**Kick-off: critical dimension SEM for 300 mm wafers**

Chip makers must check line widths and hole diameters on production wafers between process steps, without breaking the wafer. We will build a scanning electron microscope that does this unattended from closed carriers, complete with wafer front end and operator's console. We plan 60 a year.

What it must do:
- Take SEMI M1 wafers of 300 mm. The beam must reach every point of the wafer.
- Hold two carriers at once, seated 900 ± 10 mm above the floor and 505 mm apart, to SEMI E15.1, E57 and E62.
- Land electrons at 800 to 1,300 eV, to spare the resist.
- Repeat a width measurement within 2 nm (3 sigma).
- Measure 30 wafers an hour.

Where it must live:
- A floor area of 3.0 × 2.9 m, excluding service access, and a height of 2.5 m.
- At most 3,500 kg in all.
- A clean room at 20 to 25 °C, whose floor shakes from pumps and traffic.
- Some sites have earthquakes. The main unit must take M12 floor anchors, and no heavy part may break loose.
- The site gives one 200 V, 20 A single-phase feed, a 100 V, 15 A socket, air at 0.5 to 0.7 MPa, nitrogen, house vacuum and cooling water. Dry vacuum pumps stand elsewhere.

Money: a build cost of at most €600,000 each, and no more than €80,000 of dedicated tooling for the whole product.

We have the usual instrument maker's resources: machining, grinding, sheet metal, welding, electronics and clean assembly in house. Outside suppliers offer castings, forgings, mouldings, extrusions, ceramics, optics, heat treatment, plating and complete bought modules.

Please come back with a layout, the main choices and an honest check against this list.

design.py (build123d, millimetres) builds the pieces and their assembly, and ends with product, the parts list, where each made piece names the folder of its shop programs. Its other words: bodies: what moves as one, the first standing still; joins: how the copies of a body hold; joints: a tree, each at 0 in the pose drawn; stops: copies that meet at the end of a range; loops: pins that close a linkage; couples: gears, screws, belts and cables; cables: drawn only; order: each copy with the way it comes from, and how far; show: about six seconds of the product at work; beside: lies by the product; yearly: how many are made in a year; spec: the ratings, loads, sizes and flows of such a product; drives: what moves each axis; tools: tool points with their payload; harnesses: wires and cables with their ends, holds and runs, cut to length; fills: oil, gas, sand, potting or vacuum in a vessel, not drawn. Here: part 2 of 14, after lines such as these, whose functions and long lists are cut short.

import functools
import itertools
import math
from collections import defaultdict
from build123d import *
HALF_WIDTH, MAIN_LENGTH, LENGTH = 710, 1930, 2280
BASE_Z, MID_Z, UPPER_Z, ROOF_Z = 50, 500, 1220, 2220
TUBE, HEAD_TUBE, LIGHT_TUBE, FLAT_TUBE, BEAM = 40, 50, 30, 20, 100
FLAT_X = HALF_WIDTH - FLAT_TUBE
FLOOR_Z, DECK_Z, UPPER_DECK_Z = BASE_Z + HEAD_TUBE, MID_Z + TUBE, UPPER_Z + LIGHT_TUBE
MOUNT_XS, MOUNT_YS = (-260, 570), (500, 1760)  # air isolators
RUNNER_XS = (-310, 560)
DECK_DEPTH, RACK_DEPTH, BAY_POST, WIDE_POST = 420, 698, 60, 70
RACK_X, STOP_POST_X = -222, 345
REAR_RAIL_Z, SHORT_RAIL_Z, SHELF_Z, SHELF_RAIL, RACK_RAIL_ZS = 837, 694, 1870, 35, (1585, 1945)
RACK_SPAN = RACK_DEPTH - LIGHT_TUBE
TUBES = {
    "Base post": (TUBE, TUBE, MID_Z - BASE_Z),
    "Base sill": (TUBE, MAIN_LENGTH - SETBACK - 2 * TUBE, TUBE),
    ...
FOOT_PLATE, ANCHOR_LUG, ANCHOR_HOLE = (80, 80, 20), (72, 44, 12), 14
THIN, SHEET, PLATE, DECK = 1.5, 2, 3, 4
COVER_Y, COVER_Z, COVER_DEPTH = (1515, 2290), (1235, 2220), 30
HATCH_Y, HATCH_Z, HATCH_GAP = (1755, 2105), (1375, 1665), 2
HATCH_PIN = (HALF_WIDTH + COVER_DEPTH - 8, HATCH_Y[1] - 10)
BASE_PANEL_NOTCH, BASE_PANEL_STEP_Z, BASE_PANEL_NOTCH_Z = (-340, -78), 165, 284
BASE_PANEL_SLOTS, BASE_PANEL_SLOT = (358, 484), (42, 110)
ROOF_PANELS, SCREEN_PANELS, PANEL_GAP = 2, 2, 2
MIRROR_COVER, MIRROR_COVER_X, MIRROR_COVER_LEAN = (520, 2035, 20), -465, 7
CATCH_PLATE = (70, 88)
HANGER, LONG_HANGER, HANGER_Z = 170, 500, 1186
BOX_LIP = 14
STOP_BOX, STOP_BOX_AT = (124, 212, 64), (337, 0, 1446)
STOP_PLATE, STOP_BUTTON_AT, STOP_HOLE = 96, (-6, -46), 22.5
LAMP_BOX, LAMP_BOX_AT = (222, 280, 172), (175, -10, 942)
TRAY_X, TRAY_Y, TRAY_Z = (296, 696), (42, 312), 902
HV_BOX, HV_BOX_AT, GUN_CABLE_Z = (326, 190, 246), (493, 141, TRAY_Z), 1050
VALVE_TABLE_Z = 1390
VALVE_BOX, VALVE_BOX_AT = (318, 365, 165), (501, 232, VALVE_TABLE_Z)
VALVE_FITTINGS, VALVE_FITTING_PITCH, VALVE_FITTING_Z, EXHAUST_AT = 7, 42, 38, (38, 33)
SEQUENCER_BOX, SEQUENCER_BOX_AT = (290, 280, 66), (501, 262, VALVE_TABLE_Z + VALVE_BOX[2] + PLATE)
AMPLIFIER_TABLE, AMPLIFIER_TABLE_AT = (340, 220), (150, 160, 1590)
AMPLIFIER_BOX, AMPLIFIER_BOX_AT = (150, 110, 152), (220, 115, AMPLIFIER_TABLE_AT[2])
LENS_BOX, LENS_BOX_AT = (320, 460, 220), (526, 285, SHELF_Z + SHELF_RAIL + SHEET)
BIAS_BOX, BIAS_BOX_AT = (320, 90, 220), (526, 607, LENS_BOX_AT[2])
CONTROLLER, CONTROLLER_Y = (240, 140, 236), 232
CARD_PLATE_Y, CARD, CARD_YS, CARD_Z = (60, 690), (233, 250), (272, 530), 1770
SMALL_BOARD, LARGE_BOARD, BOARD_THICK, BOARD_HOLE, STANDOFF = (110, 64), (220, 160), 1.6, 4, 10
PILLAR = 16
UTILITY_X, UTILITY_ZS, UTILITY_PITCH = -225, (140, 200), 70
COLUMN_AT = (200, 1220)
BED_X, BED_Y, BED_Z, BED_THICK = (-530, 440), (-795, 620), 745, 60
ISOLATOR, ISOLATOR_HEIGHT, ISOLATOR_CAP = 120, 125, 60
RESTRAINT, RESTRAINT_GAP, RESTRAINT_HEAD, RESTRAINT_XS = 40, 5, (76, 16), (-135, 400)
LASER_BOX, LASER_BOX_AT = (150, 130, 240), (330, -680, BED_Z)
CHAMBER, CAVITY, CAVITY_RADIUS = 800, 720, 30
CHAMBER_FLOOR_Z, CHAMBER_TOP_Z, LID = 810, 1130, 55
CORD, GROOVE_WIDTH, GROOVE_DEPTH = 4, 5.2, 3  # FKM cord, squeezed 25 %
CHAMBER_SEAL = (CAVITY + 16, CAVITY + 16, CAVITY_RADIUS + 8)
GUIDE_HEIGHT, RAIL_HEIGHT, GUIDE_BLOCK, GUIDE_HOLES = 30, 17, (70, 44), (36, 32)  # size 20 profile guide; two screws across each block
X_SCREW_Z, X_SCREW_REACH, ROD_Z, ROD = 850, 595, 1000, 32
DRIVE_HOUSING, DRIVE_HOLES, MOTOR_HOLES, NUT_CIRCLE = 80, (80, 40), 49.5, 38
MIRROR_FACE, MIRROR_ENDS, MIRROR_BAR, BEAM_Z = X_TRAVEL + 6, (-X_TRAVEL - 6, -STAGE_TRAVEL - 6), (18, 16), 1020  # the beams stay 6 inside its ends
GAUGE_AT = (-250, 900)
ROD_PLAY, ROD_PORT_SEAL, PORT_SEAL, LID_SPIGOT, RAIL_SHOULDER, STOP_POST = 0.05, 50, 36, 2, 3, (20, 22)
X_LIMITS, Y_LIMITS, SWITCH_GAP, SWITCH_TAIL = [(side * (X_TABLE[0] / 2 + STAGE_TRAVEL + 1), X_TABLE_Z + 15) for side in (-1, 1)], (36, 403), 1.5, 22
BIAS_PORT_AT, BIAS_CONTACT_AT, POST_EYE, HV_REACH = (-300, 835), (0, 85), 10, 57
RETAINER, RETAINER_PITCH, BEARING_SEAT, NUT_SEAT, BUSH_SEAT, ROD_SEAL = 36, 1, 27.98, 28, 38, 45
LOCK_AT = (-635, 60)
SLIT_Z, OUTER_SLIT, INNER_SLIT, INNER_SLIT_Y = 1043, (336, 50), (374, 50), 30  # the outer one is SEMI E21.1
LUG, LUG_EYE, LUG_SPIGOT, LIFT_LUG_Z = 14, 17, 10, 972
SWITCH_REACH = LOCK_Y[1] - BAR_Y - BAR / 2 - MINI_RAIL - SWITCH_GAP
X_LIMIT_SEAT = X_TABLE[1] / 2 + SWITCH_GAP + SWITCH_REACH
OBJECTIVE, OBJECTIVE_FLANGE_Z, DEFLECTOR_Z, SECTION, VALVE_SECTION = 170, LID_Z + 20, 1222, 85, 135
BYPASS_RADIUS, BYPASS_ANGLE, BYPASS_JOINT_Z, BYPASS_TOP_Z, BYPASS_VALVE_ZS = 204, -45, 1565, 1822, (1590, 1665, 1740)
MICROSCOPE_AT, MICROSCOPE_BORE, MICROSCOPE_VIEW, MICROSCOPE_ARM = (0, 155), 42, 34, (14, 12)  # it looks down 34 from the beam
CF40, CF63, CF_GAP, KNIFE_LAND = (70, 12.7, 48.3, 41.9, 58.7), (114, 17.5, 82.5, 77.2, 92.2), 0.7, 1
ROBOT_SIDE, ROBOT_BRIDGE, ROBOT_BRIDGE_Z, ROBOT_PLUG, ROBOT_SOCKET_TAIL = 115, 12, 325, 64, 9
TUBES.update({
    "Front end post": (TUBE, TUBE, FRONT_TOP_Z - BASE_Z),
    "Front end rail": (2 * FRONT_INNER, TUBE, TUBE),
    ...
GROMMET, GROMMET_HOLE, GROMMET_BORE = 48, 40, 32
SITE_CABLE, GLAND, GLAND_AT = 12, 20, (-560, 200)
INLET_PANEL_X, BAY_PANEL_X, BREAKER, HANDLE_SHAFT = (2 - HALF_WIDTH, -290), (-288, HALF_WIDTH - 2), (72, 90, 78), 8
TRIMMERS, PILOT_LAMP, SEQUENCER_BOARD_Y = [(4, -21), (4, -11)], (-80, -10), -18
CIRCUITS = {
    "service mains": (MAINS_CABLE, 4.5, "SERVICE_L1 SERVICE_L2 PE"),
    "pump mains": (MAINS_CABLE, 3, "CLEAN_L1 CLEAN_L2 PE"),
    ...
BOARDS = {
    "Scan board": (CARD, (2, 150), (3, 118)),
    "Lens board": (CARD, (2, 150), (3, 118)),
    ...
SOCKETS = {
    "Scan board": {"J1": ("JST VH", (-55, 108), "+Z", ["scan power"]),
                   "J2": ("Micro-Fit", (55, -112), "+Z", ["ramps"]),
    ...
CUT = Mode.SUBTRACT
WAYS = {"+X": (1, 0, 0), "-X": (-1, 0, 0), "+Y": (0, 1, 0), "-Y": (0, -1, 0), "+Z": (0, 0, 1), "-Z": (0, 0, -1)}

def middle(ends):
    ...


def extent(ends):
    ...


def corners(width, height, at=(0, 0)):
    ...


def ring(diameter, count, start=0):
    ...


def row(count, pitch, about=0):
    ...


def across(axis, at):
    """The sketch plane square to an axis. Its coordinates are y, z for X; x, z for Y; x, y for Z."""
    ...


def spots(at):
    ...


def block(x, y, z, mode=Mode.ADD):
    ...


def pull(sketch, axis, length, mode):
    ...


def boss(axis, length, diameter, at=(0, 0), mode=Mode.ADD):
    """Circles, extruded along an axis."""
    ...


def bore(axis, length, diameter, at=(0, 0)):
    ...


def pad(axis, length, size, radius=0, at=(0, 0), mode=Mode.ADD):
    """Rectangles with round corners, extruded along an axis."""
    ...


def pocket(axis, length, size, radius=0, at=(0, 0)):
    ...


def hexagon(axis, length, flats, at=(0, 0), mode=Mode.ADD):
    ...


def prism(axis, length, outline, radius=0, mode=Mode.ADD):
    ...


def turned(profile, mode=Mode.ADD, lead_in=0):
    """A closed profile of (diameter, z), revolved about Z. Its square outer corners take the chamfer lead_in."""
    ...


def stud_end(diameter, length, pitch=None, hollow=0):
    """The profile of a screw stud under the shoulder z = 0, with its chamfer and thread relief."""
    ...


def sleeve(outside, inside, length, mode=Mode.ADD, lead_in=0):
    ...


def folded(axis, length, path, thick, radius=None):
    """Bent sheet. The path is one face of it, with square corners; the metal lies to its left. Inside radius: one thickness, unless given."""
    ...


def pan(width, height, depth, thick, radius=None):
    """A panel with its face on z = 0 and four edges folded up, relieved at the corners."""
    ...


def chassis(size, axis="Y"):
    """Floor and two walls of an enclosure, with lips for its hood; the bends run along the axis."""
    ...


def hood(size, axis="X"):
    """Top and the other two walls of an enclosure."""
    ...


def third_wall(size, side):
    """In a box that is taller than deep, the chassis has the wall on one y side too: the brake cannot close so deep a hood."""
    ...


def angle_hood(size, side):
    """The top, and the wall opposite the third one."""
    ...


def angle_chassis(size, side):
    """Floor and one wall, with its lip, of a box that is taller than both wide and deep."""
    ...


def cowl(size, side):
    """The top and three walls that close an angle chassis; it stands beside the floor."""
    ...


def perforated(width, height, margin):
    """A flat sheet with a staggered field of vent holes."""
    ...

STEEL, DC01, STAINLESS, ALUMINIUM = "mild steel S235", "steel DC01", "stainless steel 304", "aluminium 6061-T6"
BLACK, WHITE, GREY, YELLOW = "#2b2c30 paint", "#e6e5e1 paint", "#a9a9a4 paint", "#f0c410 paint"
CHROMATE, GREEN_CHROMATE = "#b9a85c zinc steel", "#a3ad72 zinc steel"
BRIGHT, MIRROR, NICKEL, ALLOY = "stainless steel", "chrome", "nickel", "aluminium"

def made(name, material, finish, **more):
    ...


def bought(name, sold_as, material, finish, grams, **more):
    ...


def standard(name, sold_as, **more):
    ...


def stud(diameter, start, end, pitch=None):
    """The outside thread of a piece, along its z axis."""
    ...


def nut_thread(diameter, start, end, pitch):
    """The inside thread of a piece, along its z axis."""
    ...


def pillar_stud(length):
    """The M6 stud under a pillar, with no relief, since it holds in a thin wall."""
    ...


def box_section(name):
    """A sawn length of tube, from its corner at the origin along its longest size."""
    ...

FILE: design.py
@made("Mid light post", STEEL, BLACK)
def make_mid_light_post():
    return box_section("Mid light post")


@made("Mid post", STEEL, BLACK)
def make_mid_post():
    return box_section("Mid post")


@made("Mid head rail", STEEL, BLACK)
def make_mid_head_rail():
    return box_section("Mid head rail")


@made("Mid short head", STEEL, BLACK)
def make_mid_short_head():
    return box_section("Mid short head")


@made("Mid short rail", STEEL, BLACK)
def make_mid_short_rail():
    return box_section("Mid short rail")


@made("Mid left head", STEEL, BLACK)
def make_mid_left_head():
    return box_section("Mid left head")


@made("Mid rear post", STEEL, BLACK)
def make_mid_rear_post():
    return box_section("Mid rear post")


@made("Mid rear head right", STEEL, BLACK)
def make_mid_rear_head_right():
    return box_section("Mid rear head right")


@made("Mid rear head left", STEEL, BLACK)
def make_mid_rear_head_left():
    return box_section("Mid rear head left")


@made("Mid rear rail", STEEL, BLACK)
def make_mid_rear_rail():
    return box_section("Mid rear rail")


@made("Bay post", STEEL, BLACK)
def make_bay_post():
    return box_section("Bay post")


@made("Bay side rail", STEEL, BLACK)
def make_bay_side_rail():
    return box_section("Bay side rail")


@made("Upper corner post", STEEL, BLACK)
def make_upper_corner_post():
    return box_section("Upper corner post")


@made("Upper sill", STEEL, BLACK)
def make_upper_sill():
    return box_section("Upper sill")


@made("Upper cross rail", STEEL, BLACK)
def make_upper_cross_rail():
    return box_section("Upper cross rail")


@made("Upper cross sill", STEEL, BLACK)
def make_upper_cross_sill():
    return box_section("Upper cross sill")


@made("Upper deck rail", STEEL, BLACK)
def make_upper_deck_rail():
    return box_section("Upper deck rail")


@made("Upper flat post", STEEL, BLACK)
def make_upper_flat_post():
    return box_section("Upper flat post")


@made("Upper light post", STEEL, BLACK)
def make_upper_light_post():
    return box_section("Upper light post")


@made("Upper rear post", STEEL, BLACK)
def make_upper_rear_post():
    return box_section("Upper rear post")


@made("Upper inner post", STEEL, BLACK)
def make_upper_inner_post():
    return box_section("Upper inner post")


@made("Shelf rail", STEEL, BLACK)
def make_shelf_rail():
    return box_section("Shelf rail")


@made("Rack rail", STEEL, BLACK)
def make_rack_rail():
    return box_section("Rack rail")


@made("Roof rail", STEEL, BLACK)
def make_roof_rail():
    return box_section("Roof rail")


@made("Front end post", STEEL, BLACK)
def make_front_end_post():
    return box_section("Front end post")


@made("Front end rail", STEEL, BLACK)
def make_front_end_rail():
    return box_section("Front end rail")


@made("Front end side rail", STEEL, BLACK)
def make_front_end_side_rail():
    return box_section("Front end side rail")


@made("Console post", STAINLESS, BRIGHT)
def make_console_post():
    return box_section("Console post")


@made("Console side rail", STAINLESS, BRIGHT)
def make_console_side_rail():
    return box_section("Console side rail")


@made("Console shelf rail", STAINLESS, BRIGHT)
def make_console_shelf_rail():
    return box_section("Console shelf rail")


@made("Console cross rail", STAINLESS, BRIGHT)
def make_console_cross_rail():
    return box_section("Console cross rail")


@made("Foot plate", STEEL, BLACK)
def make_foot_plate():
    with BuildPart() as plate:
        pad("Z", (-FOOT_PLATE[2], 0), FOOT_PLATE[:2], 6)
    return plate.part


def foot_pad():
    turned([(0, 0), (80, 0), (80, 6), (30, 13), (16, 13), (16, 48), (0, 48)])
    hexagon("Z", (13, 22), 24)


@bought("Levelling foot", "bolt-down levelling foot M16, pad 80 with a lug for an M12 floor anchor, 15 kN", STAINLESS, BRIGHT, 730, threads=stud(16, 22, 48))
def make_levelling_foot():
    reach, width, thick = ANCHOR_LUG
    with BuildPart() as foot:
        foot_pad()
        block((10, reach), width, (0, thick))
        boss("Z", (0, thick), width, (reach, 0))
        bore("Z", (0, thick), ANCHOR_HOLE, (reach, 0))
    return foot.part


# ---------------------------------------------------------------- decks, covers and their fittings
@made("Drip tray", STAINLESS, BRIGHT)
def make_drip_tray():
    with BuildPart() as tray:
        pan(extent(RUNNER_XS) + 20, extent(MOUNT_YS) - 52, 14, SHEET)
    return tray.part


@made("Anchor plate", STEEL, GREEN_CHROMATE)
def make_anchor_plate():
    with BuildPart() as plate:
        pad("Z", (0, 6), (200, 216), 4)
        bore("Z", (0, 6), 18, (-60, -60))  # floor anchor
    return plate.part


@made("Hose ledge", DC01, CHROMATE)
def make_hose_ledge():
    with BuildPart() as ledge:
        folded("X", 370, [(-52, 0), (0, 0), (0, 36)], PLATE)
    return ledge.part


@made("Base panel", DC01, "#d9d6cf paint")
def make_base_panel():
    (left, right), top, edge = BASE_PANEL_NOTCH, MID_Z - BASE_Z - 2, HALF_WIDTH - 2
    step, notch = BASE_PANEL_STEP_Z - BASE_Z, BASE_PANEL_NOTCH_Z - BASE_Z
    slot_width, slot_height = BASE_PANEL_SLOT
    with BuildPart() as panel:
        prism("Y", (-SHEET, 0), [(-edge, step), (left, step), (left, notch), (right, notch), (right, 0), (edge, 0), (edge, top), (-edge, top)], 2)
        pocket("Y", (-SHEET, 0), (slot_width, 2 * slot_height), 20, [(x, 0) for x in BASE_PANEL_SLOTS])
    return panel.part


@made("Utility plate", STAINLESS, BRIGHT)
def make_utility_plate():
    with BuildPart() as plate:
        folded("X", 230, [(-34, 0), (0, 0), (0, 150)], SHEET)
        bore("Y", (-SHEET, 0), 14.2, [(x, z - BASE_Z - TUBE) for x in row(3, UTILITY_PITCH) for z in UTILITY_ZS])
    return plate.part


@bought("Bulkhead union", "bulkhead union for 6 mm tube, M14x1", STAINLESS, MIRROR, 70, threads=stud(14, 0, -14, 1))
def make_bulkhead_union():
    with BuildPart() as union:
        boss("Z", (-22, 30), 12)
        boss("Z", (-14, 0), 14)
        hexagon("Z", (0, 8), 24)
        hexagon("Z", (14, 28), 19)
        bore("Z", (-22, 30), 4)
    return union.part


@bought("Bulkhead nut", "lock nut M14x1", STAINLESS, BRIGHT, 8, threads=[{"male": False, "d": 14, "pitch": 1, "from": [0, 0, 0], "to": [0, 0, 5]}])
def make_bulkhead_nut():
    with BuildPart() as nut:
        hexagon("Z", (0, 5), 19)
        bore("Z", (0, 5), 14)
    return nut.part


@made("Rear deck", DC01, GREY)
def make_rear_deck():
    with BuildPart() as deck:
        pad("Z", (0, DECK), (2 * HALF_WIDTH - 16, DECK_DEPTH - TUBE - 4), 3)
    return deck.part


@made("Upper deck", DC01, BLACK)
def make_upper_deck():
    with BuildPart() as deck:
        pad("Z", (0, DECK), (FLAT_X - RACK_X, RACK_SPAN - 4), 3)
        pocket("Z", (0, DECK), (220, 120), 20, [(-160, 220), (290, 220)])  # cable ways
    return deck.part


@made("Top shelf", DC01, BLACK)
def make_top_shelf():
    with BuildPart() as shelf:
        pad("Z", (0, SHEET), (HALF_WIDTH - STOP_POST_X - 4, RACK_SPAN - 4), 3)
        pocket("Z", (0, SHEET), (8, 90), 3.5, [(x, -250) for x in row(9, 20)])
    return shelf.part


@made("Roof panel", DC01, "#6f6a60 paint")
def make_roof_panel():
    with BuildPart() as panel:
        perforated(2 * HALF_WIDTH, LENGTH / ROOF_PANELS - PANEL_GAP, 55)
    return panel.part


@made("Side screen", DC01, "#6f6a60 paint")
def make_side_screen():
    with BuildPart() as screen:
        perforated(LENGTH / SCREEN_PANELS - PANEL_GAP, ROOF_Z - UPPER_Z, 110)
    return screen.part


@made("Bay panel", DC01, BLACK)
def make_bay_panel():
    with BuildPart() as panel:
        pad("Y", (0, THIN), (extent(BAY_PANEL_X), UPPER_Z - BASE_Z - 4), 3)
        pocket("Y", (0, THIN), (8, 120), 3.5, [(x, -400) for x in row(24, 24)])  # vents
    return panel.part


@made("Inlet panel", DC01, BLACK)
def make_inlet_panel():
    with BuildPart() as panel:  # stays on, with the site cable and the breaker's handle, when the bay is opened
        pad("Y", (0, THIN), (extent(INLET_PANEL_X), UPPER_Z - BASE_Z - 4), 3)
    return panel.part


BREAKER_HANDLE = "padlockable rotary breaker handle with detents and extension shaft, red on yellow, snap-in 22 mm"


@bought("Handle base", BREAKER_HANDLE, "PA6", "#e8c417 plastic", 50)
def make_handle_base():
    with BuildPart() as base:
        pad("Z", (0, 8), (66, 66), 6)
        turned([(0, -8), (21, -8), (23.5, -THIN), (22.3, -THIN), (22.3, 0), (0, 0)])
        bore("Z", (-8, 8), HANDLE_SHAFT + 0.1)
    return base.part


@bought("Breaker handle", BREAKER_HANDLE, STEEL, "#c0281e plastic", 150)
def make_breaker_handle():
    with BuildPart() as handle:
        boss("Z", (MAIN_LENGTH + PLATE + BREAKER[2] - 12 - LENGTH - THIN, 8), HANDLE_SHAFT)
        boss("Z", (-11, -8.1), 12)
        boss("Z", (8, 14), 48)
        pad("Z", (14, 30), (12, 56), 4)
    return handle.part


@made("Side cover", DC01, WHITE)
def make_side_cover():
    hatch = (middle(HATCH_Y) - middle(COVER_Y), middle(COVER_Z) - middle(HATCH_Z))
    with BuildPart() as cover:
        pan(extent(COVER_Y), extent(COVER_Z), COVER_DEPTH, THIN)
        pocket("Z", (0, THIN), (extent(HATCH_Y), extent(HATCH_Z)), 3, hatch)
    return cover.part


@made("Cover boss", STEEL, BLACK)
def make_cover_boss():
    with BuildPart() as stand_off:
        sleeve(14, 0, (0, COVER_DEPTH - THIN), lead_in=0.5)
    return stand_off.part


@made("Cover spacer", STAINLESS, BRIGHT, threads=stud(6, 0, -8))
def make_cover_spacer():
    with BuildPart() as spacer:
        hexagon("Z", (0, COVER_DEPTH - THIN), 12)
        pillar_stud(8)
    return spacer.part


@made("Hatch", DC01, WHITE)
def make_hatch():
    width, height = extent(HATCH_Y) - 2 * HATCH_GAP, extent(HATCH_Z) - 2 * HATCH_GAP
    with BuildPart() as hatch:
        folded("X", width, [(-height / 2, 16), (-height / 2, 0), (height / 2, 0), (height / 2, 16)], THIN)
        bore("Y", height, 4.2, (HATCH_PIN[1] - middle(HATCH_Y), 8))
    return hatch.part


@made("Hatch pivot", ALUMINIUM, ALLOY)
def make_hatch_pivot():
    with BuildPart() as pivot:
        block((-10, 8 - THIN), (-30, 10), (0, 14))
        boss("Z", (-HATCH_GAP + 0.2, 0), 9)
        boss("Z", (-HATCH_GAP - 5, 0), 4)
    return pivot.part


@bought("Hatch handle", "bow handle 96 mm, M4", "ABS", "#e4dcc3 plastic", 18)
def make_hatch_handle():
    with BuildPart() as handle:
        prism("Y", 10, [(-53, 0), (-43, 0), (-43, 16), (43, 16), (43, 0), (53, 0), (53, 24), (-53, 24)])
        fillet(handle.edges().filter_by(Axis.Y).group_by(Axis.Z)[-1], 8)
    return handle.part


@bought("Magnet catch", "magnet catch 30 N with reed interlock contact", "ABS", "white plastic", 20)
def make_magnet_catch():
    with BuildPart() as catch:
        pad("Z", (0, 9), (28, 28), 2)
    return catch.part


@made("Catch plate", DC01, "#1c1c1c paint")
def make_catch_plate():
    with BuildPart() as plate:
        pad("Z", (0, SHEET), CATCH_PLATE, 3, (0, CATCH_PLATE[1] / 2 - 12))
    return plate.part


@made("Cover hanger", STAINLESS, BRIGHT)
def make_cover_hanger():
    with BuildPart() as hanger:
        folded("X", HANGER, [(0, 0), (0, 22), (-16, 22)], SHEET)
    return hanger.part


@made("Long cover hanger", STAINLESS, BRIGHT)
def make_long_cover_hanger():
    with BuildPart() as hanger:
        folded("X", LONG_HANGER, [(0, 0), (0, 22), (-16, 22)], SHEET)
    return hanger.part


@made("Rail capping", STAINLESS, BRIGHT)
def make_rail_capping():
    with BuildPart() as capping:
        pad("Z", (0, SHEET), (TUBE, TUBES["Mid short rail"][1] - 10), 2)
    return capping.part


@made("Mirror cover", STAINLESS, MIRROR)
def make_mirror_cover():
    width, height, depth = MIRROR_COVER
    with BuildPart() as cover:
        pan(width, height, depth, THIN, 3 * THIN)  # a wide radius keeps the polish from crazing
        pocket("Z", (0, THIN), (110, 80), 8, (60, height / 2 - 330))  # hand hold
    return cover.part


# ---------------------------------------------------------------- enclosures at the service end
@made("Stop box chassis", DC01, WHITE)
def make_stop_box_chassis():
    with BuildPart() as box:
        chassis(STOP_BOX)
    return box.part


@made("Stop box hood", DC01, WHITE)
def make_stop_box_hood():
    width, depth, height = STOP_BOX
    with BuildPart() as box:  # its flange laps the right wall, and takes the screws
        folded("X", (-width / 2, width / 2 - 2 * THIN), [(depth / 2, 1), (depth / 2, height), (-depth / 2, height), (-depth / 2, 1)], THIN)
        folded("Y", depth - 6 * THIN, [(width / 2 + THIN, BOX_LIP), (width / 2 + THIN, height), (0, height)], THIN)
        bore("Z", (0, STOP_BOX[2]), STOP_HOLE, STOP_BUTTON_AT)
    return box.part


@made("Stop plate", "aluminium 5052-H32", YELLOW)
def make_stop_plate():
    with BuildPart() as plate:
        pad("Z", (0, 1), (STOP_PLATE, STOP_PLATE), 2)
        bore("Z", (0, 1), STOP_HOLE)
    return plate.part


@bought("Stop button", "emergency stop button 40 mm, twist release, 2 NC, 24 V", "PA6", "#d8281e plastic", 60, threads=stud(22, 0, -14, 1))
def make_stop_button():
    with BuildPart() as button:
        turned([(0, -42), (20, -42), (20, -14), (22, -14), (22, 0), (34, 0), (34, 10), (24, 12), (24, 18), (40, 18), (40, 28), (34, 32), (0, 33)])
    return button.part


@bought("Button nut", "ring nut M22x1", "PA6", "black plastic", 4, threads=[{"male": False, "d": 22, "pitch": 1, "from": [0, 0, 0], "to": [0, 0, 6]}])
def make_button_nut():
    with BuildPart() as nut:
        sleeve(30, 22, (0, 6))
    return nut.part


@made("Lamp bracket", DC01, BLACK)
def make_lamp_bracket():
    rise = LAMP_BOX_AT[2] - REAR_RAIL_Z - TUBE
    with BuildPart() as bracket:
        folded("X", 200, [(4, 0), (36, 0), (36, rise - PLATE), (125, rise - PLATE)], PLATE)
    return bracket.part


@made("Lamp box chassis", DC01, WHITE)
def make_lamp_box_chassis():
    with BuildPart() as box:
        chassis(LAMP_BOX, "X")
        pocket("Y", (-LAMP_BOX[1] / 2, 0), (4, 66), 1.5, [(x, 120) for x in row(3, 18)])
    return box.part


@made("Lamp box hood", DC01, WHITE)
def make_lamp_box_hood():
    height = LAMP_BOX[2]
    with BuildPart() as box:
        hood(LAMP_BOX, "Y")
        bore("Z", (height - THIN, height), 8, [(x + 10, y - 40) for x, y in ring(44, 8) + [(0, 0)]])
    return box.part


@bought("Light source", "halogen fibre light source 24 V 100 W with fan", ALUMINIUM, "black paint", 1800)
def make_light_source():
    with BuildPart() as source:
        pad("Z", (0, 3), (160, 150), 4)
        pad("Z", (3, 115), (130, 150), 6)
        boss("Y", (75, 95), 30, (-40, 60))
    return source.part


@made("Tray pillar", STAINLESS, BRIGHT, threads=stud(6, 0, -6))
def make_tray_pillar():
    with BuildPart() as pillar:
        boss("Z", (0, TRAY_Z - SHEET - DECK_Z - DECK), PILLAR)
        pillar_stud(6)
    return pillar.part


@made("Supply tray", STAINLESS, "#c4a47c stainless steel")
def make_supply_tray():
    width, depth = extent(TRAY_X), extent(TRAY_Y)
    with BuildPart() as tray:
        folded("X", (-width / 2, width / 2 - 5), [(depth / 2, 0), (-depth / 2, 0), (-depth / 2, -70)], SHEET)
        folded("Y", (5 - depth / 2, depth / 2), [(width / 2, -14), (width / 2, 0), (-width / 2, 0)], SHEET)
    return tray.part


@made("Gun supply chassis", DC01, CHROMATE)
def make_gun_supply_chassis():
    with BuildPart() as box:
        chassis(HV_BOX)
        third_wall(HV_BOX, 1)
    return box.part


@made("Gun supply hood", DC01, CHROMATE)
def make_gun_supply_hood():
    with BuildPart() as box:
        angle_hood(HV_BOX, 1)
        bore("Y", (-HV_BOX[1], 0), 5, [(x, HV_BOX[2] - 13) for x in (-142, 58)])
    return box.part


@bought("Gun supply", "Schottky gun HV module 24 V 90 W: beam 3 kV, extractor 6 kV, suppressor, 3 A heater", ALUMINIUM, ALLOY, 7500)
def make_gun_supply():
    with BuildPart() as module:
        pad("Z", (0, 3), (230, 150), 4)
        pad("Z", (3, 190), (200, 150), 5)
        bore("Y", (58, 75), 14.1, (0, GUN_CABLE_Z - TRAY_Z - THIN))  # its 10 kV receptacle
    return module.part


@bought("Pump controller", "two-channel turbo pump controller 200 V 600 W", DC01, "black paint", 5500)
def make_pump_controller():
    depth, width, height = CONTROLLER
    with BuildPart() as controller:
        block((-depth, 0), width, (-height - 18, -18))
        block((-depth, -20), width - 30, (-18, 0))
        pad("X", (0, 5), (15, 15), 1, [(22, -78), (22, -106)])  # stop and start keys
        boss("X", (0, 3), 5, [(y, z) for y in (-44, -22) for z in row(4, 18, -88)])  # lamps
    return controller.part


@made("Controller fascia", "aluminium 5052-H32", WHITE)
def make_controller_fascia():
    _, width, height = CONTROLLER
    with BuildPart() as fascia:
        pad("X", (0, SHEET), (width + 10, height + 6), 2, (0, -18 - height / 2))
        pocket("X", (0, SHEET), (16, 16), 1, [(22, -78), (22, -106)])
        bore("X", (0, SHEET), 5.5, [(y, z) for y in (-44, -22) for z in row(4, 18, -88)])
        pocket("X", (0, SHEET), (12, 70), 1, (-40, -190))  # speed bar
    return fascia.part


@bought("Transformer", "shielded isolating transformer 200/100 V 300 VA", DC01, "#4b4e52 paint", 6500)
def make_transformer():
    with BuildPart() as transformer:
        pad("Y", 84, (118, 158), 10, (0, 79))
        pad("Z", (0, 3), (118, 120), 4)
        pad("Y", 96, (84, 110), 14, (0, 84))
        pocket("Z", (156.5, 158), (92, 4), 1.5, [(0, y) for y in row(7, 10)])  # cooling ribs
    return transformer.part


@bought("Line choke", "two-winding line choke 2 mH 16 A, open, with shrouded terminals", "copper", "copper", 1500)
def make_line_choke():
    with BuildPart() as choke:
        turned([(0, 0), (88, 0), (88, 5), (76, 5), (80, 14), (80, 58), (76, 67), (84, 67), (84, 71), (0, 71)])
    return choke.part


@bought("Exhaust blower", "centrifugal blower 24 V 20 W, ribbed case", ALUMINIUM, ALLOY, 1300)
def make_exhaust_blower():
    with BuildPart() as blower:
        pad("Z", (0, 3), (110, 110), 4)
        block(70, 50, (3, 70))
        boss("X", 130, 84, (0, 100))
        for x in row(7, 18):
            boss("X", (x - 4, x + 4), 98, (0, 100))
        bore("X", (50, 65), 56, (0, 100))
    return blower.part


@made("Board stand", DC01, BLACK)
def make_board_stand():
    with BuildPart() as stand:
        folded("Y", 170, [(-145, 0), (-118, 0), (-118, 50), (118, 50), (118, 0), (145, 0)], SHEET)
    return stand.part


@made("Valve pillar", STAINLESS, BRIGHT, threads=stud(6, 0, -6))
def make_valve_pillar():
    with BuildPart() as pillar:
        hexagon("Z", (0, VALVE_TABLE_Z - PLATE - UPPER_DECK_Z - DECK), 12)
        pillar_stud(6)
    return pillar.part


@made("Valve table", STAINLESS, BRIGHT)
def make_valve_table():
    with BuildPart() as table:
        pad("Z", (-PLATE, 0), (VALVE_BOX[0] + 8, VALVE_BOX[1] + 32), 3)
    return table.part


@made("Valve box chassis", STAINLESS, BRIGHT)
def make_valve_box_chassis():
    with BuildPart() as box:
        chassis(VALVE_BOX)
        bore("X", (0, VALVE_BOX[0]), 14.2, [(y, VALVE_FITTING_Z) for y in row(VALVE_FITTINGS, VALVE_FITTING_PITCH, 30)])
    return box.part


@made("Valve box hood", STAINLESS, "#c4a47c stainless steel")
def make_valve_box_hood():
    with BuildPart() as box:
        hood(VALVE_BOX)
        pocket("Y", (-VALVE_BOX[1], 0), (13, 2 * EXHAUST_AT[1] + 18), 6, (EXHAUST_AT[0], 0))  # slips over the exhaust tube
        bore("Y", (-VALVE_BOX[1], 0), 6, [(-145, 21), (17, 119)])
    return box.part


@bought("Valve island", "solenoid valve island, inlet, 2 x 5/3 with exhaust centre and 3 x 5/2, seven coils of 24 V 1 W, 0.7 MPa", ALUMINIUM, ALLOY, 1600)
def make_valve_island():
    with BuildPart() as island:
        pad("Z", (0, 3), (90, 270), 3)
        block(90, 240, (3, 40))
        pad("Z", (40, 85), (110, 22), 2, [(0, y) for y in row(VALVE_FITTINGS, 32)])
    return island.part


@made("Sequencer pillar", ALUMINIUM, ALLOY, threads=stud(6, 0, -6))
def make_sequencer_pillar():
    with BuildPart() as pillar:
        hexagon("Z", (0, SEQUENCER_BOX_AT[2] - PLATE - UPPER_DECK_Z - DECK), 12)
        pillar_stud(6)
    return pillar.part


@made("Sequencer table", "aluminium 5052-H32", ALLOY)
def make_sequencer_table():
    with BuildPart() as table:
        pad("Z", (-PLATE, 0), (334, 346), 3, (21, -10))
        bore("Z", (-PLATE, 0), 8, (151, 132.5))  # over a screw of the valve box
    return table.part


@made("Sequencer chassis", DC01, CHROMATE)
def make_sequencer_chassis():
    with BuildPart() as box:
        chassis(SEQUENCER_BOX)
    return box.part


@made("Sequencer hood", DC01, CHROMATE)
def make_sequencer_hood():
    with BuildPart() as box:
        hood(SEQUENCER_BOX)
        vents = [(x, PILOT_LAMP[1] + SEQUENCER_BOARD_Y) for x in row(9, 9, PILOT_LAMP[0])]
        pocket("Z", (0, SEQUENCER_BOX[2]), (5, 70), 2, vents)  # over the converter and its pilot lamp
    return box.part


@made("Amplifier pillar", ALUMINIUM, ALLOY, threads=stud(6, 0, -6))
def make_amplifier_pillar():
    with BuildPart() as pillar:
        hexagon("Z", (0, AMPLIFIER_TABLE_AT[2] - PLATE - UPPER_DECK_Z - DECK), 14)
        pillar_stud(6)
    return pillar.part


@made("Guard pillar", ALUMINIUM, ALLOY, threads=stud(8, 0, -15))
def make_guard_pillar():
    with BuildPart() as pillar:
        hexagon("Z", (0, 140), 14)
        turned([*stud_end(8, 15), (0, 0)])
    return pillar.part


@made("Amplifier table", "aluminium 5052-H32", ALLOY)
def make_amplifier_table():
    with BuildPart() as table:
        pad("Z", (-PLATE, 0), AMPLIFIER_TABLE, 3)
    return table.part


@made("Amplifier chassis", STAINLESS, BRIGHT)
def make_amplifier_chassis():
    with BuildPart() as box:
        angle_chassis(AMPLIFIER_BOX, 1)
    return box.part


@made("Amplifier hood", STAINLESS, "#d2a877 stainless steel")
def make_amplifier_hood():
    with BuildPart() as box:
        cowl(AMPLIFIER_BOX, 1)
        pocket("Z", (0, AMPLIFIER_BOX[2]), (14, 7), 3, TRIMMERS)  # for the trimming tool
    return box.part


@made("Lens supply chassis", DC01, "#d3aa8c zinc steel")
def make_lens_supply_chassis():
    with BuildPart() as box:
        chassis(LENS_BOX)
        bore("X", LENS_BOX[0], 5, [(y, z) for y in (-110, -90, 70, 95) for z in (22, 180)])
    return box.part


@made("Lens supply hood", DC01, CHROMATE)
def make_lens_supply_hood():
    with BuildPart() as box:
        hood(LENS_BOX)
        pocket("Y", LENS_BOX[1], (6, 150), 2.5, [(x, 100) for x in row(14, 16)])
    return box.part


@bought("Linear supply", "low-noise linear supply 100 V to 2 x 15 V 3 A, 120 W", ALUMINIUM, ALLOY, 5200)
def make_linear_supply():
    with BuildPart() as supply:
        pad("Z", (0, 3), (230, 150), 3)
        block(200, 150, (3, 110))
        pad("Z", (110, 135), (4, 150), 0, [(x, 0) for x in row(13, 16)])
    return supply.part


@made("Bias supply chassis", DC01, "#c3bdd0 zinc steel")
def make_bias_supply_chassis():
    with BuildPart() as box:
        chassis(BIAS_BOX)
        third_wall(BIAS_BOX, -1)
    return box.part


@made("Bias supply hood", DC01, CHROMATE)
def make_bias_supply_hood():
    with BuildPart() as box:
        angle_hood(BIAS_BOX, -1)
    return box.part


@bought("Bias supply", "HV module 24 V 20 W: wafer -2.5 kV, booster +5 kV, scintillators +10 kV", ALUMINIUM, ALLOY, 1900)
def make_bias_supply():
    with BuildPart() as module:
        pad("Z", (0, 3), (230, 60), 3)
        pad("Z", (3, 150), (200, 60), 3)
    return module.part


@made("Ion supply shelf", DC01, BLACK)
def make_ion_supply_shelf():
    with BuildPart() as shelf:
        pad("Z", (0, PLATE), (400, RACK_DEPTH + 44), 3)
    return shelf.part


@bought("Ion pump supply", "two-channel ion pump supply 100 V 60 W, 5 kV, battery backed, with RS-485 pressure readout and a trip contact for both channels", DC01, "black paint", 14000)
def make_ion_pump_supply():
    with BuildPart() as supply:
        pad("Z", (0, 3), (380, 420), 4)
        pad("Y", 420, (340, 300), 5, (0, 151))
        pocket("Y", (-210, -208), (90, 40), 2, [(-80, 230), (80, 230)])
        boss("Y", (-222, -210), 22, [(x, 140) for x in row(4, 70)])
    return supply.part


@made("Card plate", "aluminium 5052-H32", ALLOY)
def make_card_plate():
    with BuildPart() as plate:
        pad("X", (0, PLATE), (extent(CARD_PLATE_Y), extent(RACK_RAIL_ZS) + SHELF_RAIL - 10), 3)
    return plate.part


@bought("Board spacer", "snap-lock board spacer 10 mm with M3 stud, for a 4 mm hole", "PA6 V0", "#e8e4d4 plastic", 1, threads=stud(3, 0, -4))
def make_board_spacer():
    neck, barb = BOARD_HOLE - 0.2, STANDOFF + BOARD_THICK
    with BuildPart() as spacer:
        hexagon("Z", (0, STANDOFF), 7)
        turned([(0, -4), (3, -4), (3, 0), (neck, 0), (neck, barb), (BOARD_HOLE + 0.8, barb), (BOARD_HOLE + 0.8, barb + 0.4), (2.8, barb + 3.4), (0, barb + 3.4)])
        block(1.2, 10, (4, barb + 4), CUT)
    return spacer.part


def pinout(circuits):
    return [net for circuit in circuits for net in CIRCUITS[circuit][2].split()]


def board_holes(name):
    _, along_x, along_y, *further = BOARDS[name]
    return [(x, y) for x in row(*along_x) for y in row(*along_y)] + further


def bare_board(name):
    with BuildPart() as card:
        pad("Z", (0, BOARD_THICK), BOARDS[name][0], 2)
        bore("Z", (0, BOARD_THICK), BOARD_HOLE, board_holes(name))
        for kind, at, out, circuits in SOCKETS[name].values():
            if kind == "Micro-Fit" and out != "+Z":  # a right-angle header of 3 mm pitch has one peg, or two
                pairs, way = (len(pinout(circuits)) + 1) // 2, Vector(WAYS[out])
                pegs = row(2, 3 * pairs - 7.3) if pairs > 3 else [0]
                bore("Z", (0, BOARD_THICK), 3, [Vector(at) + way * 5.8 + way.cross(Vector(WAYS["+Z"])) * peg for peg in pegs])
    return card.part


@made("Scan board", "FR4", "#17503c plastic")
def make_scan_board():
    return bare_board("Scan board")


@made("Lens board", "FR4", "#17503c plastic")
def make_lens_board():
    return bare_board("Lens board")


@made("Sequencer board", "FR4", "#17503c plastic")
def make_sequencer_board():
    return bare_board("Sequencer board")


@made("Distribution board", "FR4", "#1f7050 plastic")
def make_distribution_board():
    return bare_board("Distribution board")


@made("Video board", "FR4", "#17503c plastic")
def make_video_board():
    return bare_board("Video board")


def round_connector():
    with BuildPart() as socket:
        turned([(0, -6), (12, -6), (12, 0), (15, 0), (15, 16), (11, 18), (11, 24), (0, 24)])
        hexagon("Z", (0, 3), 17)
    return socket.part


@bought("Panel socket", "circular panel connector with its cable plug, M12x0.5 shell", "brass C360", NICKEL, 25, threads=stud(12, 0, -6, 0.5))
def make_panel_socket():
    return round_connector()


@bought("Robot socket", "M23 hybrid panel connector with its cable plug, 630 V 20 A, 3 power and 5 signal poles, M20x1.5 shell", "brass C360", NICKEL, 160, threads=stud(GLAND, 0, -ROBOT_SOCKET_TAIL, 1.5))
def make_robot_socket():
    with BuildPart() as socket:
        turned([(0, -ROBOT_SOCKET_TAIL), (GLAND, -ROBOT_SOCKET_TAIL), (GLAND, 0), (26, 0), (26, ROBOT_PLUG - 12), (18, ROBOT_PLUG - 8), (18, ROBOT_PLUG), (0, ROBOT_PLUG)])
        hexagon("Z", (0, 4), 27)
    return socket.part


@bought("Air fitting", "push-in fitting M5 for 6 mm tube", "brass C360", NICKEL, 6, threads=stud(5, 0, -4))
def make_air_fitting():
    with BuildPart() as fitting:
        turned([(2.5, -4), (5, -4), (5, 0), (10, 0), (10, 18), (2.5, 18)])
        hexagon("Z", (0, 6), 11)
    return fitting.part


@bought("Grommet", "open grommet for a 40 mm hole in 1.5 mm sheet, bore 32", "rubber EPDM", "black rubber", 7)
def make_grommet():
    with BuildPart() as eye:
        turned([(GROMMET_BORE, -THIN - 2.5), (GROMMET_HOLE - 1, -THIN - 2.5), (GROMMET_HOLE + 3, -THIN), (GROMMET_HOLE, -THIN), (GROMMET_HOLE, 0),
                (GROMMET, 0), (GROMMET, 1.5), (GROMMET - 3, 3), (GROMMET_BORE + 3, 3), (GROMMET_BORE, 1.5)])
    return eye.part

# ---------------------------------------------------------------- seals, guides and drive parts that several modules use
def seal_groove(axis, face, inward, loop, at=(0, 0)):
    width, height, radius = loop
    with BuildSketch(across(axis, min(face, face + inward * GROOVE_DEPTH))) as sketch:
        with Locations(at):
            RectangleRounded(width + GROOVE_WIDTH, height + GROOVE_WIDTH, radius + GROOVE_WIDTH / 2)
            RectangleRounded(width - GROOVE_WIDTH, height - GROOVE_WIDTH, radius - GROOVE_WIDTH / 2, mode=CUT)
    pull(sketch, axis, GROOVE_DEPTH, CUT)


def seal_loop(loop):
    """An O-ring as it lies in its groove under the face z = 0."""
    with BuildPart() as seal:
        with BuildLine(Plane.XY.offset(CORD / 2 - GROOVE_DEPTH)) as path:
            a, b, c, d = corners(*loop[:2])
            FilletPolyline(a, b, d, c, radius=loop[2], close=True)
        with BuildSketch(Plane(path.wire() @ 0, z_dir=path.wire() % 0)):
            Circle(CORD / 2)
        sweep(path=path.wire())
    return seal.part


def ring_groove(inside, face):
    """The groove of an O-ring of 3 mm cord in a face that looks up."""
    sleeve(inside + 7.8, inside, (face - 2.3, face), CUT)


def o_ring(inside, cord=3):
    with BuildPart() as seal:
        Torus((inside + cord) / 2, cord / 2)
    return seal.part


def knife_edge(flange, face, inward):
    """The recess of a Conflat flange: the knife 0.65 under the face, falling outward at 20 degrees."""
    _, _, wall, tip, _ = flange
    foot = wall - 2 * KNIFE_LAND
    fall = 0.65 + (foot - tip) / 2 * math.tan(math.radians(20))
    turned([(diameter, face + inward * depth) for diameter, depth in ((0, 0), (wall, 0), (wall, fall), (foot, fall), (tip, 0.65), (tip - 0.4, 1.2), (0, 1.2))], CUT)


def kf25_flange(neck, length):
    """A KF25 flange with its face on z = 0, and its neck."""
    back = 3 + (40 - neck) / 2 * math.tan(math.radians(15))
    turned([(26.2, 0), (40, 0), (40, 3), (neck, back), (neck, length), (22, length), (22, 2.5), (26.2, 2.5)])


def rail_section(width, height, play=0):
    side, waist = width / 2 + play, 0.38 * width + play
    half = [(side, 0), (side, 0.45 * height + play), (waist, 0.55 * height + play), (waist, 0.7 * height - play), (side, 0.8 * height - play), (side, height + play)]
    return half + [(-y, z) for y, z in reversed(half)]


def guide_rail(length, width=20, height=RAIL_HEIGHT):
    with BuildPart() as rail:
        prism("X", length, rail_section(width, height))
    return rail.part


def guide_block(size, top, width=20, height=RAIL_HEIGHT):
    with BuildPart() as runner:
        block(*size, (top / 5, top))
        prism("X", size[0], rail_section(width, height, 0.04), mode=CUT)
    return runner.part


def ball_screw(reach, tail=0):
    """From the face of its drive housing at z = 0: the thread runs to -reach, the journals lie above."""
    with BuildPart() as screw:
        turned([(0, -reach), (16, -reach), (16, -20), (15, -20), (15, 10), (12, 10), (12, 36), (10, 36), (10, 51), (0, 51)])
        if tail:
            boss("Z", (-reach - tail, -reach), 12)
    return screw.part


def ball_nut():
    with BuildPart() as nut:
        turned([(16.1, -30), (27.97, -30), (27.97, 0), (48, 0), (48, 10), (16.1, 10)])
    return nut.part


def actuator(size, length, rod, depth, flange=None):
    """The case of a cylinder or linear actuator behind its mounting face z = 0; the rod leaves toward -z."""
    with BuildPart() as case:
        pad("Z", (0, length), size, 5)
        if flange:
            pad("Z", (0, 10), flange, 5)
        bore("Z", (0, depth), rod + 0.1)
    return case.part


def piston_rod(diameter, length, thread=0, tip=0):
    with BuildPart() as rod:
        boss("Z", length, diameter)
        if thread:
            boss("Z", (length[0] - tip, length[0]), thread)
    return rod.part


STAGE_GUIDE = "linear guide size 20, stainless, preloaded, vacuum grease"
CROSS_GUIDE = "miniature linear guide size 15, stainless, vacuum grease, block tapped 46 x 25 to order"
MINI_GUIDE = "miniature linear guide size 9, long block, stainless, vacuum grease"
STAGE_BALL_SCREW = "ball screw 16x10 C3, stainless, vacuum grease"
SERVO = "AC servo motor 200 V 200 W, 0.64 N m, flange 60, with encoder and brake"
THRUST_BEARING = "paired angular contact ball bearing 7001 DF, 12x28x16, preloaded"
VACUUM_BEARING = "open stainless ball bearing 12x28x8 for vacuum, PFPE grease"
HARD_STAINLESS = "stainless steel 440C"


@bought("Servo case", SERVO, ALUMINIUM, "black paint", 1150)
def make_servo_case():
    with BuildPart() as case:
        pad("Z", (0, 8), (60, 60), 4)
        pad("Z", (8, 76), (60, 60), 28)
        boss("Z", (76, 94), 54)
        boss("Z", (-3, 0), 49.97)
        bore("Z", (-3, 50), 14.1)
    return case.part


@bought("Servo shaft", SERVO, "steel C45", BRIGHT, 92)
def make_servo_shaft():
    return piston_rod(14, (-27, 49.9))


@bought("Coupling", "bellows coupling 10 to 14 mm with clamp hubs", ALUMINIUM, ALLOY, 45)
def make_coupling():
    with BuildPart() as coupling:
        turned([(10, 0), (30, 0), (30, 10), (25, 10), (25, 20), (30, 20), (30, 30), (14, 30), (14, 14), (10, 14)])
    return coupling.part


@bought("Bearing inner ring", VACUUM_BEARING, HARD_STAINLESS, BRIGHT, 7)
def make_bearing_inner_ring():
    with BuildPart() as race:
        sleeve(17.1, 12, (0, 8))
    return race.part


@bought("Bearing outer ring", VACUUM_BEARING, HARD_STAINLESS, BRIGHT, 14)
def make_bearing_outer_ring():
    with BuildPart() as race:
        sleeve(28, 17.2, (0, 8))
    return race.part


@bought("Thrust inner ring", THRUST_BEARING, "bearing steel 100Cr6", BRIGHT, 14)
def make_thrust_inner_ring():
    with BuildPart() as race:
        sleeve(17.1, 12, (0, 16))
    return race.part


@bought("Thrust outer ring", THRUST_BEARING, "bearing steel 100Cr6", BRIGHT, 30)
def make_thrust_outer_ring():
    with BuildPart() as race:
        sleeve(28, 17.2, (0, 16))
    return race.part


@bought("Bearing nut", "precision lock nut M12x1", "steel C45", "blackened steel", 10, threads=[{"male": False, "d": 12, "pitch": 1, "from": [0, 0, 0], "to": [0, 0, 8]}])
def make_bearing_nut():
    with BuildPart() as nut:
        turned([(12, 0), (16, 0), (19, 1.5), (19, 8), (12, 8)])
    return nut.part


@bought("Shaft seal", "rotary vacuum shaft seal 15x26x7, FKM", "rubber FKM", "black rubber", 4)
def make_shaft_seal():
    with BuildPart() as seal:
        sleeve(26, 15, (0, 7))
    return seal.part


@made("Drive housing", ALUMINIUM, ALLOY, threads=nut_thread(RETAINER, 35, 28, RETAINER_PITCH))
def make_drive_housing():
    relief, top = RETAINER + 0.4, DRIVE_HOUSING
    with BuildPart() as housing:
        pad("Z", (0, 12), (100, 60), 5)
        pad("Z", (12, top), (60, 60), 4)
        turned([(0, 0), (27, 0), (26, 1), (26, 7), (23, 7), (23, 10), (28, 10), (28, 25), (29, 25.5), (relief, 25.5), (relief, 28), (RETAINER, 28), (RETAINER, 35),
                (50, 35), (50, top - 0.5), (51, top), (0, top)], CUT)
        bore("Y", 60, 10, [(0, 43), (0, 63)])  # for the key of the coupling
    return housing.part


@made("Bearing retainer", STAINLESS, BRIGHT, threads=stud(RETAINER, 7, 0, RETAINER_PITCH))
def make_bearing_retainer():
    with BuildPart() as retainer:  # preloads the bearing pair
        sleeve(RETAINER, 23, (0, 7), lead_in=0.7)
        bore("Z", (0, 7), 3, ring(29, 2))  # for a pin spanner
    return retainer.part


def barrel_switch():
    with BuildPart() as switch:
        turned([(0, -24.5), (6.5, -24.5), (6.5, -22), (8, -22), (8, SWITCH_TAIL - 4), (5, SWITCH_TAIL), (0, SWITCH_TAIL)])
        hexagon("Z", (0, 4), 13)
    return switch.part


@bought("Proximity switch", "photoelectric proximity switch M8x1, range 50 mm, 24 V 0.3 W", STAINLESS, BRIGHT, 18, threads=stud(8, 0, -22, 1))
def make_proximity_switch():
    return barrel_switch()


@bought("Inductive switch", "inductive proximity switch M8x1, range 2 mm on all metals, 24 V 0.3 W", STAINLESS, BRIGHT, 18, threads=stud(8, 0, -22, 1))
def make_inductive_switch():
    return barrel_switch()


@made("Rod lug", STAINLESS, BRIGHT)
def make_rod_lug():
    spigot = LUG_SPIGOT + 0.03
    with BuildPart() as lug:  # takes the rod of an actuator
        pad("Z", (0, LUG_EYE + LUG / 2), (LUG, LUG))
        turned([(0, -8), (spigot - 1, -8), (spigot, -7), (spigot, 0), (0, 0)])
    return lug.part


@standard("Port seal", "ORING 36x3 FKM", material="rubber FKM")
def make_port_seal():
    return o_ring(PORT_SEAL)


@standard("Rod port seal", "ORING 50x3 FKM", material="rubber FKM")
def make_rod_port_seal():
    return o_ring(ROD_PORT_SEAL)


def port_groove(axis, face, inward, at, inside=PORT_SEAL):
    """The groove of a port seal."""
    with BuildSketch(across(axis, min(face, face + inward * 2.3))) as sketch:
        with Locations(*spots(at)):
            Circle(inside / 2 + 3.9)
            Circle(inside / 2, mode=CUT)
    pull(sketch, axis, 2.3, CUT)


# ---------------------------------------------------------------- floating bed
@bought("Air isolator", "self-levelling air spring isolator, 6 kN at 0.5 MPa, 1.5 Hz", STEEL, "#77787c paint", 5200)
def make_air_isolator():
    with BuildPart() as isolator:
        pad("Z", (0, 12), (160, 90), 6)
        turned([(0, 12), (ISOLATOR, 12), (ISOLATOR, 96), (ISOLATOR + 8, 96), (ISOLATOR + 8, 108), (ISOLATOR - 8, 108), (ISOLATOR - 8, ISOLATOR_HEIGHT), (0, ISOLATOR_HEIGHT)])
    return isolator.part


@made("Isolator cap", STEEL, GREEN_CHROMATE)
def make_isolator_cap():
    with BuildPart() as cap:
        boss("Z", (0, ISOLATOR_CAP), ISOLATOR + 4)
        chamfer(cap.edges().filter_by(GeomType.CIRCLE), 1)
    return cap.part


@made("Bed", STEEL, GREEN_CHROMATE)
def make_bed():
    with BuildPart() as bed:
        pad("Z", (-BED_THICK, 0), (extent(BED_X), extent(BED_Y)), 20, (middle(BED_X), middle(BED_Y)))
        bore("Z", (-BED_THICK, 0), 300)  # chamber pump
        pocket("Z", (-BED_THICK, 0), (480, 220), 40, (-80, -590))  # cable way
        bore("Z", (-BED_THICK, 0), 26, corners(extent(BED_X) - 80, 900, (middle(BED_X), 0)))  # lifting eyes
        bore("Z", (-BED_THICK, 0), RESTRAINT + 2 * RESTRAINT_GAP, [(x - COLUMN_AT[0], y - COLUMN_AT[1]) for x in RESTRAINT_XS for y in MOUNT_YS])
    return bed.part


@made("Restraint post", "steel C45", CHROMATE, threads=stud(16, 0, -18))
def make_restraint_post():
    neck, (head, high) = BED_Z + RESTRAINT_GAP - MID_Z - FOOT_PLATE[2], RESTRAINT_HEAD
    with BuildPart() as post:  # seismic restraint and travel stop: the bed floats 5 clear of shank and head
        turned([*stud_end(16, 18), (RESTRAINT, 0), (RESTRAINT, neck), (head, neck), (head, neck + high), (0, neck + high)], lead_in=0.5)
    return post.part


@made("Laser box chassis", STAINLESS, BRIGHT)
def make_laser_box_chassis():
    with BuildPart() as box:
        angle_chassis(LASER_BOX, -1)
    return box.part


@made("Laser box hood", STAINLESS, "#7d766a stainless steel")
def make_laser_box_hood():
    with BuildPart() as box:
        cowl(LASER_BOX, -1)
    return box.part


@bought("Laser unit", "two-axis fibre interferometer source, 633 nm, 24 V 15 W", ALUMINIUM, "black paint", 2200)
def make_laser_unit():
    with BuildPart() as laser:
        pad("Z", (0, 3), (70, 116), 3)
        pad("Z", (3, 210), (70, 86), 4)
    return laser.part


@bought("Wiring duct", "slotted wiring duct 40x60, 220 long", "PVC", "#e3ddb8 plastic", 110)
def make_wiring_duct():
    with BuildPart() as duct:
        block(40, 220, (0, 60))
        block(36, 220, (2, 60), CUT)
        pocket("X", 40, (4, 60), 0, [(y, 60) for y in row(8, 25)])
    return duct.part


# ---------------------------------------------------------------- sample chamber
@made("Chamber", STEEL, NICKEL)
def make_chamber():
    wall, top, slit_y = CHAMBER / 2, CHAMBER_TOP_Z - BED_Z, LOCK_AT[1] + INNER_SLIT_Y
    gauge = (GAUGE_AT[0], GAUGE_AT[1] - BED_Z)
    with BuildPart() as chamber:
        pad("Z", (0, top), (CHAMBER, CHAMBER), 6)
        pocket("Z", (CHAMBER_FLOOR_Z - BED_Z, top), (CAVITY, CAVITY), CAVITY_RADIUS)
        seal_groove("Z", top, -1, CHAMBER_SEAL)
        bore("Z", (0, top), 153)  # ISO-F 160
        pocket("X", (-wall, 0), INNER_SLIT, 6, (slit_y, SLIT_Z - BED_Z))
        for axis, side, z, diameter, seal in (("X", -1, X_SCREW_Z, 20, PORT_SEAL), ("Y", -1, ROD_Z, ROD + 1, ROD_PORT_SEAL),
                                              ("X", 1, BEAM_Z, 30, PORT_SEAL), ("Y", 1, BEAM_Z, 30, PORT_SEAL)):
            bore(axis, (0, side * wall), diameter, (0, z - BED_Z))
            port_groove(axis, side * wall, -side, (0, z - BED_Z), seal)
        bore("Y", (0, wall), 13, [(x, z - BED_Z) for x, z in X_LIMITS])
        bore("Y", (X_LIMIT_SEAT, wall), 40, [(x, z - BED_Z) for x, z in X_LIMITS])
        bore("Y", (0, wall), 9, (BIAS_PORT_AT[0], BIAS_PORT_AT[1] - BED_Z))
        bore("Y", (-wall, 0), 24, gauge)
        bore("Y", (-wall, 2.5 - wall), 26.2, gauge)  # KF25 port
    return chamber.part


@bought("Chamber seal", "O-ring 912x4, FKM", "rubber FKM", "black rubber", 66)
def make_chamber_seal():
    return seal_loop(CHAMBER_SEAL)


BYPASS_AT, = ring(2 * BYPASS_RADIUS, 1, BYPASS_ANGLE)


@made("Chamber lid", STEEL, NICKEL)
def make_chamber_lid():
    with BuildPart() as lid:
        pad("Z", (0, LID), (CHAMBER, CHAMBER), 6)
        pad("Z", (-LID_SPIGOT, 0), (CAVITY - 0.2, CAVITY - 0.2), CAVITY_RADIUS)  # centres the column over the stage
        bore("Z", (-LID_SPIGOT, LID), OBJECTIVE)
        ring_groove(180, LID)
        bore("Z", (-LID_SPIGOT, LID), 30, BYPASS_AT)
        port_groove("Z", LID, -1, BYPASS_AT)
        bore("Z", (-LID_SPIGOT, LID), MICROSCOPE_BORE, MICROSCOPE_AT)
        port_groove("Z", -LID_SPIGOT, 1, MICROSCOPE_AT, ROD_PORT_SEAL)
    return lid.part


VACUUM_SWITCH = "hermetic photoelectric limit switch M16x1 with FKM seal, fixed range 10 mm, 24 V 0.5 W"


def vacuum_switch(reach):
    with BuildPart() as switch:
        turned([(0, -reach), (12, -reach), (12, -14), (16, -14), (16, 6), (12, 6), (12, SWITCH_TAIL - 4), (6, SWITCH_TAIL), (0, SWITCH_TAIL)])
        hexagon("Z", (0, 6), 24)
    return switch.part


@bought("Vacuum switch", VACUUM_SWITCH, STAINLESS, BRIGHT, 110, threads=stud(16, 0, -14, 1))
def make_vacuum_switch():
    return vacuum_switch(SWITCH_REACH)


@bought("HV feedthrough", "hermetic SHV feedthrough M12x1 with FKM seal and sprung pin, 5 kV", STAINLESS, BRIGHT, 35, threads=stud(12, 0, -10, 1))
def make_hv_feedthrough():
    with BuildPart() as feedthrough:
        turned([(0, -HV_REACH), (2, -HV_REACH), (2, 8 - HV_REACH), (8, 8 - HV_REACH), (8, -10), (12, -10), (12, 5), (9.6, 5), (9.6, 22), (8, 22), (8, 10), (0, 10)])
        hexagon("Z", (0, 5), 17)
    return feedthrough.part


def turbo_pump(flange, thick, recess, body, length):
    with BuildPart() as pump:
        turned([(recess, 0), (flange, 0), (flange, thick), (body, thick), (body, 0.6 * length), (body + 8, 0.6 * length), (body + 8, 0.85 * length),
                (0.7 * body, 0.85 * length), (0.7 * body, length), (0, length), (0, 10), (recess, 10)])
        boss("Y", (0, body / 2 + 35), 25, (0, 0.72 * length))
        boss("Y", (body / 2 + 32, body / 2 + 35), 40, (0, 0.72 * length))
    return pump.part


def centring_ring(recess, outside):
    with BuildPart() as seal:
        turned([(recess - 4, -2), (recess - 0.3, -2), (recess - 0.3, 0), (outside, 0), (outside, 3.9), (recess - 0.3, 3.9), (recess - 0.3, 5.9), (recess - 4, 5.9)])
    return seal.part


@bought("Chamber pump", "magnetically levitated turbomolecular pump 400 l/s, ISO-F 160, KF25 outlet, 300 W", ALUMINIUM, BRIGHT, 16000)
def make_chamber_pump():
    return turbo_pump(225, 16, 153, 170, 250)
